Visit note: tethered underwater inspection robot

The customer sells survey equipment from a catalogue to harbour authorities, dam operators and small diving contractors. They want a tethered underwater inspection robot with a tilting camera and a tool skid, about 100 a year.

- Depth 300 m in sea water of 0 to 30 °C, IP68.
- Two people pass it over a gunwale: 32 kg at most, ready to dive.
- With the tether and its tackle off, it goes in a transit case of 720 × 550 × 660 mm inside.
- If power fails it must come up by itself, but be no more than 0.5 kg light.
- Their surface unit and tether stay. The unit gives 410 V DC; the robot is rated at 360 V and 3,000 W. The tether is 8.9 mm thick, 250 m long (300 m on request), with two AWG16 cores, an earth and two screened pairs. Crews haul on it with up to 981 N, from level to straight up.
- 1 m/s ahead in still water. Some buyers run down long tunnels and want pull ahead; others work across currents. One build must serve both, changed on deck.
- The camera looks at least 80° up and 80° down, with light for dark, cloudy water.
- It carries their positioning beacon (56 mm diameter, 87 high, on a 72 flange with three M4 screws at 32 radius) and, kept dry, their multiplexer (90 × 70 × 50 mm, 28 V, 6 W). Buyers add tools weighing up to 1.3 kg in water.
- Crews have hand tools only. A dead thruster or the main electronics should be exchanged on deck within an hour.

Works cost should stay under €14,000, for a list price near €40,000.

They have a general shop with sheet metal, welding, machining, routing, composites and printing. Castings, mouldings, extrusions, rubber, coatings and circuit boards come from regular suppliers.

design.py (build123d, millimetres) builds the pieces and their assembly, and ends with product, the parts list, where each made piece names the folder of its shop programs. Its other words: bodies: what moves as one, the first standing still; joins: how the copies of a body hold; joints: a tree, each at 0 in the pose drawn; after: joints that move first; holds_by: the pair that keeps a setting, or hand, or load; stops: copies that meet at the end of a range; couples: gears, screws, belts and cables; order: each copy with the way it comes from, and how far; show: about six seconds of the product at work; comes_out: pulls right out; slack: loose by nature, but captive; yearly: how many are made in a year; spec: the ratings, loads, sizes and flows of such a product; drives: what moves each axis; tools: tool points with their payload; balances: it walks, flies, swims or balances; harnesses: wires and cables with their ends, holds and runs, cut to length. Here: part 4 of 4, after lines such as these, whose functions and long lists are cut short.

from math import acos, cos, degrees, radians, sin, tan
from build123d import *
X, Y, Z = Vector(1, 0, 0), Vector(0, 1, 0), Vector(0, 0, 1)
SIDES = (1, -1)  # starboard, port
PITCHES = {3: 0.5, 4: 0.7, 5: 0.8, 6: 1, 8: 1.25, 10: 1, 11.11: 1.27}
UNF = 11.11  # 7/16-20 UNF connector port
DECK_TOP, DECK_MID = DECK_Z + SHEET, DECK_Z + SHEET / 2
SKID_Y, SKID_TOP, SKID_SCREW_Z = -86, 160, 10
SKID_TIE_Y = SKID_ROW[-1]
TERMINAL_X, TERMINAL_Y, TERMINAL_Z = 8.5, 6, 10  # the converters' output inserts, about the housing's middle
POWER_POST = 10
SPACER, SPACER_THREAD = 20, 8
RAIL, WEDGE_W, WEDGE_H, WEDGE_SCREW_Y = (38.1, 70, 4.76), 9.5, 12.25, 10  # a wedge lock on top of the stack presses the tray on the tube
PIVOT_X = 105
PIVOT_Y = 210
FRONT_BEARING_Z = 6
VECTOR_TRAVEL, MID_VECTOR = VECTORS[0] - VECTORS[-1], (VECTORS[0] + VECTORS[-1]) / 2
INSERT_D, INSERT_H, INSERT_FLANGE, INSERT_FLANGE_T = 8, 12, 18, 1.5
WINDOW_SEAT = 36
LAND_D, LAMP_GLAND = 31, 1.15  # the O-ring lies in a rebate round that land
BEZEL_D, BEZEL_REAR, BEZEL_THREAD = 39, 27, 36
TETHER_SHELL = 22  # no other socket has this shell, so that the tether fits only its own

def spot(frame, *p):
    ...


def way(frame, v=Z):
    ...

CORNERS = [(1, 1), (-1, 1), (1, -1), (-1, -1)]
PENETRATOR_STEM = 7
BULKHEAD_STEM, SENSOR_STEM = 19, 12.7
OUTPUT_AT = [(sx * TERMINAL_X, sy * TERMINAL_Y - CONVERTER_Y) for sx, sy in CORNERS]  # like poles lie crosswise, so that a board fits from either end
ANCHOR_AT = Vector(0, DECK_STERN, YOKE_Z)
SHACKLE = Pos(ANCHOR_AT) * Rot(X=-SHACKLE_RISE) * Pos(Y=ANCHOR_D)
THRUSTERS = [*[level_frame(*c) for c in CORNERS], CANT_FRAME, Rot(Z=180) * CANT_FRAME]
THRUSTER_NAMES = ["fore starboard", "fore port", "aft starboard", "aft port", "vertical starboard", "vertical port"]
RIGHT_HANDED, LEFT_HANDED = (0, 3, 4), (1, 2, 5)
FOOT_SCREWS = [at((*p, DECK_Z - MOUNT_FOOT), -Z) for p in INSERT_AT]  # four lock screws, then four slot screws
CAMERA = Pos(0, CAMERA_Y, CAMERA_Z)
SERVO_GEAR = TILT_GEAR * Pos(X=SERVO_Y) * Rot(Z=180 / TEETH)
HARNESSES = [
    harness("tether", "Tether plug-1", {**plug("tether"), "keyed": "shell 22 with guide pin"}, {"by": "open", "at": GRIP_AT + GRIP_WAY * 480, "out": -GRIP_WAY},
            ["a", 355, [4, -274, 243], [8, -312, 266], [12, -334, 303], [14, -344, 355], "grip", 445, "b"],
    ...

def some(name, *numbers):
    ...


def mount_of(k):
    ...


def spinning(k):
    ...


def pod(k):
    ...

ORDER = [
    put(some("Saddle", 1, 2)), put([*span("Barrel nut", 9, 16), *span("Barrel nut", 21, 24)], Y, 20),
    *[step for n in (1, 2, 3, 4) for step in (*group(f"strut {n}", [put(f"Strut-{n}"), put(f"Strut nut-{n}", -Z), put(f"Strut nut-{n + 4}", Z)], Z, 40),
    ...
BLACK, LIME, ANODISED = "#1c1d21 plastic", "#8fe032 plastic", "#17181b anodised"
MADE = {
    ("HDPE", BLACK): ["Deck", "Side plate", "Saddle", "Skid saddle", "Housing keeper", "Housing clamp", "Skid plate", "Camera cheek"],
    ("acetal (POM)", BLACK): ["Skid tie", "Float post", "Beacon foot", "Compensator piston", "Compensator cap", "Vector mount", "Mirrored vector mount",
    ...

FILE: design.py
# All are A4 stainless. Machine screws that have no lock nut carry a nylon locking patch, and those in wetted aluminium go in with jointing compound
FASTENERS = {
    "ISO7380 M6x35": ["Frame screw", "Skid bolt"], "ISO7380 M6x30": ["Tie screw", "Post screw", "Fork screw"], "ISO7380 M6x25": ["Trim screw", "Anchor bolt"],
    "ISO7380 M6x22": ["Ballast screw"], "ISO7380 M6x16": ["Float screw"], "ISO7380 M8x45": ["Shackle bolt"], "ISO7380 M5x25": ["Camera screw"],
    "ISO7380 M4x18": ["Cheek screw"], "ISO7380 M4x8": ["Bracket screw", "Tray screw", "Earth stud", "Power screw"], "ISO7380 M3x6": ["Spline screw"],
    "ISO4762 M6x45": ["Clamp screw"], "ISO4762 M6x25": ["Foot screw"], "ISO4762 M5x65": ["Lamp bolt"], "ISO4762 M5x25": ["Lock screw", "Slot screw"],
    "ISO4762 M4x30": ["Pinch screw"], "ISO7380 M4x30": ["Splice screw"],
    "ISO4762 M4x12": ["Cap screw"], "ISO4762 M4x16": ["Beacon screw", "Anode screw"], "ISO4762 M3x25": ["Block screw"], "ISO4762 M3x16": ["Module screw"],
    "ISO4762 M3x14": ["Tail screw"], "ISO4762 M3x10": ["Duct screw", "Board screw", "Rail screw"], "ISO4762 M3x8": ["Stack screw", "Wedge screw"],
    "ISO10642 M3x10": ["Bridge screw"], "ISO10642 M3x8": ["Tube screw"], "ISO4026 M4x5": ["Camera set screw"], "ISO4026 M3x3": ["Gear set screw"],
    "DIN6799 4": ["Stem clip"],
    "TAPPING 2.9x13": ["Guard screw"], "TAPPING 2.2x9.5": ["Servo screw"], "ISO2338 3x16": ["Drive pin"], "ISO4032 M5": ["Strut nut"],
    "ISO7040 M8": ["Shackle nut"], "ISO7040 M6": ["Skid nut", "Propeller nut"], "ISO7040 M5": ["Lamp nut", "Strut lock nut"],
    "ISO10511 M4": ["Pinch nut", "Splice nut"],
    "ISO7089 M6": ["Frame washer", "Propeller washer"], "ISO7089 M4": ["Cheek washer"]}


def thread(male, d, z0, z1, pitch=None, place=(0, 0)):
    return {"male": male, "d": d, "pitch": pitch or PITCHES[d], "from": [*place, z0], "to": [*place, z1]}


def unit(name, finish, material, grams, *threads):
    return {"bought": name, "finish": finish, "material": material, "grams": grams, **({"threads": list(threads)} if threads else {})}


MOTOR = "frameless brushless motor 48 x 40, 28 V 350 W, 0.75 N m at 3000 rpm"
TILT_SERVO = "metal-geared servo 23 x 12 x 27.5, 6 to 7.4 V, 0.3 N m, 180 degrees, with potentiometer"
ELBOW = "adjustable right-angle cable penetrator M10x1 with lock nut and face O-ring, moulded, 25 A"
STEEL, RUBBER = ("stainless steel", "stainless steel 316"), ("black rubber", "rubber NBR")
PIECES = {
    **{name: {"folder": name.lower().replace(" ", "_"), "material": material, "finish": finish} for (material, finish), names in MADE.items() for name in names},
    **{name: {"bought": size, "finish": STEEL[0], "material": STEEL[1]} for size, names in FASTENERS.items() for name in names},
    **{f"{kind} bearing {part}": {"bought": size} for kind, size in (("Shaft", "BEARING 608"), ("Tilt", "BEARING 688")) for part in ("inner", "outer")},
    **{f"{kind} O-ring": {"bought": f"ORING {size}", "material": RUBBER[1]} for kind,
       size in (("Motor", "44x2"), ("Cap", "113.9x3.53"), ("Camera", "84x3.5"), ("Lamp", "31x1.5"))},
    "Barrel nut": unit("barrel nut M6, 10 x 12, A4", *STEEL, 5, thread(False, 6, -5, 5)),
    "Float washer": unit("penny washer 6.4 x 28 x 1.5, A4", *STEEL, 7),
    "Earth lock washer": unit("serrated lock washer DIN 6798 A 4.3, A4", *STEEL, 0.2),
    "Bonding washer": unit("serrated lock washer DIN 6798 A 4.3, A4", *STEEL, 0.2),
    "Trim insert": unit("ribbed bond-in bush M6, 12 x 20, A4", *STEEL, 12, thread(False, 6, 0, -20)),
    "Deck insert": unit("ribbed press-in insert M5, 8 x 12 with flange 18, A4", *STEEL, 5.5, thread(False, 5, -INSERT_H, 0)),
    "Foot washer": unit("large washer ISO 7093, 5.3 x 15 x 1.2, A4", *STEEL, 1.5),
    "Pivot pin": unit("half-length grooved pin ISO 8745, 8 x 24, A4", *STEEL, 9.5),
    "Yoke pin": unit("half-length grooved pin ISO 8745, 8 x 24, A4", *STEEL, 9.5),
    "Anchor pin": unit("half-length grooved pin ISO 8745, 8 x 50, A4", *STEEL, 20),
    "Lamp splice": unit("moulded two-pole Y-splice connector with crimp terminals for three 4.8 PUR cables, 60 V 3 A, 60 bar, with fixing eye", BLACK, "TPU", 8),
    "Shackle": unit("long D shackle 8 mm, A4, working load 500 kg", *STEEL, 70),
    "Tether grip": unit("braided cable grip with eye for 9 mm cable, working load 150 kg", *STEEL, 25),
    "Beacon": unit("acoustic positioning beacon 56 x 85, 28 V 2 W, with moulded lead", "#1d2740 plastic", "acetal (POM)", 260),
    "Stator": unit(MOTOR, "copper", "electrical steel M270-35A", 215),
    "Rotor": unit(MOTOR, "steel", "steel C45", 85),
    "Shaft seal": unit("rotary shaft seal 8 x 18 x 5, NBR, stainless spring", *RUBBER, 2),
    "Diaphragm": unit("rolling diaphragm for bore 33 and piston 28, 10 high when unrolled, with centre button, NBR on fabric", *RUBBER, 2),
    "Fill screw": unit("sealing screw M4x8 with O-ring under the head, A4", *STEEL, 1.3, thread(True, 4, 0, -8)),
    "Penetrator": unit("cable penetrator M10x1 with face O-ring, moulded, 25 A", BLACK, "stainless steel 316", 12, thread(True, 10, 0, -PENETRATOR_STEM)),
    "Elbow penetrator": unit(ELBOW, BLACK, "stainless steel 316", 14, thread(True, 10, 6.5, -PENETRATOR_STEM)),
    "Elbow lock nut": unit(ELBOW, *STEEL, 2.7, thread(False, 10, 0, 5)),
    # The low-voltage connectors share a shell, and each kind has its own contacts: lamps 2, thrusters 3, beacon 4, survey 6, camera 8
    "Bulkhead connector": unit("wet-mate bulkhead connector 7/16-20 with face O-ring and leads, 600 V, 25 A a contact up to three, 10 A with more", BLACK,
                               "stainless steel 316", 28, thread(True, UNF, 0, -BULKHEAD_STEM), thread(True, 15.5, 8, 20, 1.5)),
    "Bulkhead nut": unit("thin nut 7/16-20, 16 across flats, A4", *STEEL, 5, thread(False, UNF, 0, 5)),
    "Lead plug": unit("right-angle wet-mate plug with locking sleeve, 600 V, 25 A a contact up to three, 10 A with more", BLACK, "acetal (POM)", 14,
                      thread(False, 15.5, 8, 20, 1.5)),
    "Dummy plug": unit("right-angle wet-mate dummy plug with locking sleeve", BLACK, "acetal (POM)", 16, thread(False, 15.5, 8, 20, 1.5)),
    "Tether socket": unit("wet-mate bulkhead connector 7/16-20, keyed shell 22, 8 contacts, with face O-ring and leads, 600 V 13 A", BLACK, "stainless steel 316", 45,
                          thread(True, UNF, 0, -BULKHEAD_STEM), thread(True, TETHER_SHELL, 8, 20, 1.5)),
    "Tether plug": unit("straight wet-mate plug, keyed shell 22, 8 shrouded contacts, with guide pin and locking sleeve, 600 V 13 A", BLACK, "acetal (POM)", 26,
                        thread(False, TETHER_SHELL, 8, 20, 1.5)),
    "Vacuum plug": unit("vent plug 7/16-20 with face O-ring, A4", *STEEL, 16, thread(True, UNF, 0, -9)),
    "Depth sensor": unit("depth and temperature sensor 50 bar, 7/16-20, I2C 3.3 V", *STEEL, 30, thread(True, UNF, 0, -SENSOR_STEM)),
    "Anode": unit("zinc anode 18 x 10", "zinc", "zinc", 17),
    "Converter": unit("isolated DC-DC converter module 360 V to 28 V 1500 W, input 200 to 420 V, 111 x 35.5 x 9.4, with input leads and M4 output inserts",
                      "aluminium", "aluminium 6061-T6", 145, *[thread(False, 4, TERMINAL_Z, TERMINAL_Z - 7.5, place=p) for p in OUTPUT_AT]),
    "Survey multiplexer": unit("video and serial multiplexer 28 V 6 W", "aluminium", "aluminium 6061-T6", 260),
    "Power post": unit("hex standoff M4x10, male-female, tinned brass, 60 A", "brass", "brass C360", 3.6, thread(True, 4, 0, -6),
                       thread(False, 4, POWER_POST, POWER_POST - SPACER_THREAD)),
    "Power washer": unit("conical contact washer 4.3 x 8 x 0.8, A4", *STEEL, 0.2),
    "Board spacer": unit("hex standoff M3x20, male-female", "brass", "brass C360", 4.2, thread(True, 3, 0, -SPACER_THREAD),
                         thread(False, 3, SPACER, SPACER - SPACER_THREAD)),
    "Board shim": unit("spacer 3.2 x 6 x 1.6, brass", "brass", "brass C360", 0.3),
    "Board pad": unit("insulating thermal gap pad 80 x 40 x 2, 5 W/mK, adhesive on one face", "grey rubber", "silicone", 19),
    "Tray pad": unit("thermal gap pad 25 x 95 x 1.2, 3 W/mK, adhesive on one face, slip film on the other", "grey rubber", "silicone", 8),
    "Wedge lock": unit("three-part wedge lock 9.5 x 70, 9.5 to 13.5 high, 500 N", "aluminium", "aluminium 6061-T6", 22,
                       *[thread(False, 3, 0, 4.2, place=(0, s * WEDGE_SCREW_Y)) for s in SIDES]),
    "Nylon spacer": unit("spacer 3.2 x 6 x 3, nylon", "white plastic", "PA6", 0.1),
    "Camera": unit("colour bullet camera 650 lines, balanced video output, 12 V 1.5 W", "#101114 plastic", "aluminium 6061-T6", 55),
    "Servo case": unit(TILT_SERVO, BLACK, "aluminium 6061-T6", 18),
    "Servo output": unit(TILT_SERVO, "steel", "steel C45", 1.4, thread(False, 3, 33.3, 26))}
PIECES["Bow guard"] = {**PIECES["Guard"], "finish": LIME}
PIECES["Lamp body"]["threads"] = [thread(True, BEZEL_THREAD, WINDOW_SEAT - LAMP_GLAND, BEZEL_REAR, 1)]
PIECES["Lamp bezel"]["threads"] = [thread(False, BEZEL_THREAD, BEZEL_REAR, WINDOW_SEAT - 2, 1)]

JOINS = [
    *[join for k in range(6) for join in (
        [f"Stator-{k + 1}", f"Motor tube-{k + 1}", "glue"], [f"Rotor-{k + 1}", f"Propeller shaft-{k + 1}", "press"],
        [f"Drive pin-{k + 1}", f"Propeller shaft-{k + 1}", "press"], [f"Diaphragm-{k + 1}", f"Compensator piston-{k + 1}", "press"],
        [f"Shaft seal-{k + 1}", f"Output cone-{k + 1}", "press"], [mount_of(k), f"Motor tube-{k + 1}", "clamp"],
        [f"Shaft bearing inner-{2 * k + 2}", f"Propeller shaft-{k + 1}", "press"],
        [f"Shaft bearing outer-{2 * k + 1}", f"Rear carrier-{k + 1}", "glue"], [f"Shaft bearing outer-{2 * k + 2}", f"Output cone-{k + 1}", "glue"])],
    *[[f"Pivot pin-{k + 1}", mount_of(k), "press"] for k in range(4)], *[[f"Deck insert-{n}", "Deck-1", "press"] for n in range(1, 9)],
    *[[f"Tray pad-{n}", "Tray-1", "glue"] for n in range(1, 5)], *[[f"Board pad-{n}", f"Heat bridge-{n}", "glue"] for n in (1, 2)],
    *[[f"Lamp clamp-{n}", f"Lamp body-{n}", "clamp"] for n in range(1, 5)],
    *[[f"{name}-{n}", f"Lamp body-{n}", "glue"] for n in range(1, 5) for name in ("LED board", "Lamp reflector")],  # heat-conducting epoxy
    *[[name, "Float-1", "glue"] for name in ("Aft skin-1", "Fore skin-1", *some("Corner plate", 1, 2), *some("Intake liner", 1, 2))],
    *[[f"Trim insert-{n}", "Starboard trim float-1" if n < 3 else "Port trim float-1", "glue"] for n in range(1, 5)],
    *[[pin, "Anchor yoke-1", "press"] for pin in ("Anchor pin-1", *some("Yoke pin", 1, 2))],
    ["Tether grip-1", "Shackle-1", "linked"], ["Idle stub-1", "Cradle-1", "press"], ["Drive stub-1", "Cradle-1", "press"], ["LED board-5", "Cradle-1", "glue"],
    ["Tilt bearing outer-1", "Camera board cap-1", "glue"], ["Tilt bearing outer-2", "Camera servo cap-1", "glue"]]

LEVEL = THRUSTER_NAMES[:4]
SLACKENED, UNSCREWED = 360, 32 * 360  # turns that free a foot, and that take its screw right out


def released(*names):
    return {f"{name} {kind}": turn for name in names for kind, turn in (("lock", UNSCREWED), ("slot", SLACKENED))}


def running(turns):
    """Every propeller after so many turns, each in its own hand."""
    return {f"{name} propeller": 360 * n * (1 if k in RIGHT_HANDED else -1) for k, (name, n) in enumerate(zip(THRUSTER_NAMES, turns))}


product = {
    "name": "Tethered inspection ROV",
    "yearly": 100,
    "pieces": PIECES,
    "bodies": {"frame": ["Deck-1"],
               **{f"{name} pod": pod(k) for k, name in enumerate(LEVEL)},
               **{f"{name} lock screw": [f"Lock screw-{k + 1}", f"Foot washer-{k + 1}"] for k, name in enumerate(LEVEL)},
               **{f"{name} slot screw": [f"Slot screw-{k + 1}", f"Foot washer-{k + 5}"] for k, name in enumerate(LEVEL)},
               **{f"{name} rotor": spinning(k) for k, name in enumerate(THRUSTER_NAMES)},
               "cradle": ["Cradle-1", "Idle stub-1", "Drive stub-1", "Camera-1", "Camera set screw-1", "Tilt gear-1", "Gear set screw-1", "LED board-5",
                          *some("Tilt bearing inner", 1, 2)],
               "servo shaft": ["Servo output-1", "Servo gear-1", "Spline screw-1"],
               "shackle": ["Shackle-1", "Shackle bolt-1", "Shackle nut-1", "Tether grip-1"]},
    "joins": JOINS,
    "joints": [*[{"name": f"{name} vector", "type": "hinge", "on": "frame", "moves": f"{name} pod", "at": [sx * PIVOT_X, sy * PIVOT_Y, DECK_MID],
                  "axis": [0, 0, -sx * sy], "range": [0, VECTOR_TRAVEL], "after": released(name), "holds_by": [f"Lock screw-{k + 1}", mount_of(k)]}
                 for k, (name, (sx, sy)) in enumerate(zip(LEVEL, CORNERS))],
               *[{"name": f"{name} {kind}", "type": "screw", "on": "frame", "moves": f"{name} {kind} screw", "at": place.position, "axis": -Z, "pitch": PITCHES[5],
                  "range": [0, UNSCREWED], "comes_out": True}
                 for kind, places in (("lock", FOOT_SCREWS[:4]), ("slot", FOOT_SCREWS[4:])) for name, place in zip(LEVEL, places)],
               *[{"name": f"{name} propeller", "type": "hinge", "on": f"{name} pod" if name in LEVEL else "frame", "moves": f"{name} rotor",
                  "at": spot(t, 0, 0, FRONT_BEARING_Z), "axis": way(t)}
                 for name, t in zip(THRUSTER_NAMES, THRUSTERS)],
               {"name": "camera tilt", "type": "hinge", "on": "frame", "moves": "cradle", "at": CAMERA.position, "axis": X, "range": [-90, 90]},
               {"name": "tilt servo", "type": "hinge", "on": "frame", "moves": "servo shaft", "at": SERVO_GEAR.position, "axis": X},
               {"name": "shackle swing", "type": "hinge", "on": "frame", "moves": "shackle", "at": ANCHOR_AT, "axis": -X, "slack": True, "holds_by": "load"}],
    "stops": [{"joint": f"{name} vector", "at": end, "between": [f"Slot screw-{k + 1}", mount_of(k)]} for k, name in enumerate(LEVEL) for end in (0, VECTOR_TRAVEL)],
    "couples": [{"follows": "tilt servo", "drive": "camera tilt", "ratio": -1, "between": ["Servo gear-1", "Tilt gear-1"]}],
    "drives": [*[{"joint": f"{name} propeller", "by": [f"Stator-{k + 1}", f"Rotor-{k + 1}"], "rated": 0.75, "peak": 1.5, "speed": 18000} for k,
                 name in enumerate(THRUSTER_NAMES)],
               {"joint": "camera tilt", "by": ["Servo case-1", "Servo output-1"], "rated": 0.1, "peak": 0.3, "speed": 60}],
    "tools": [{"on": "Camera-1", "at": spot(CAMERA, 0, 39, 0), "payload_kg": 0},
              {"on": "Skid tie-1", "at": [0, SKID_TIE_Y, SKID_SCREW_Z], "payload_kg": 1.3}],  # a load in the skid takes the place of the ballast
    "balances": True,
    "harnesses": HARNESSES,
    "order": ORDER,
    "show": [{"light": True, "seconds": 0.3},
             {"move": {**running((3, 3, 3, 3, 2, 2)), "camera tilt": -90}, "seconds": 1.8},
             {"move": {**running((6, 0, 0, 6, 5, 5)), "camera tilt": 90}, "seconds": 2},
             {"move": {"camera tilt": 0, **released(*LEVEL)}, "seconds": 0.8},
             {"move": {f"{name} vector": VECTOR_TRAVEL for name in LEVEL}, "seconds": 0.9},
             {"move": dict.fromkeys(released(*LEVEL), 0), "seconds": 0.4},
             {"move": running((9, 3, 3, 9, 7, 7)), "seconds": 1.2, "steady": True}],
    # With its depth-rated foam, oil and wires it weighs 27.4 kg, displaces 27 litres and has 0.3 kg of lift in the sea, 36 mm over its centre of mass.
    "spec": {"grams": 24300, "volts": 360, "watts": 3000, "ip": 68,
             "loads": [{"on": "Shackle-1", "newtons": 981, "way": way(SHACKLE, -Y)}, *[{"on": "Anchor pin-1", "newtons": 981, "way": pull} for pull in (-Y, Z)]]},
}
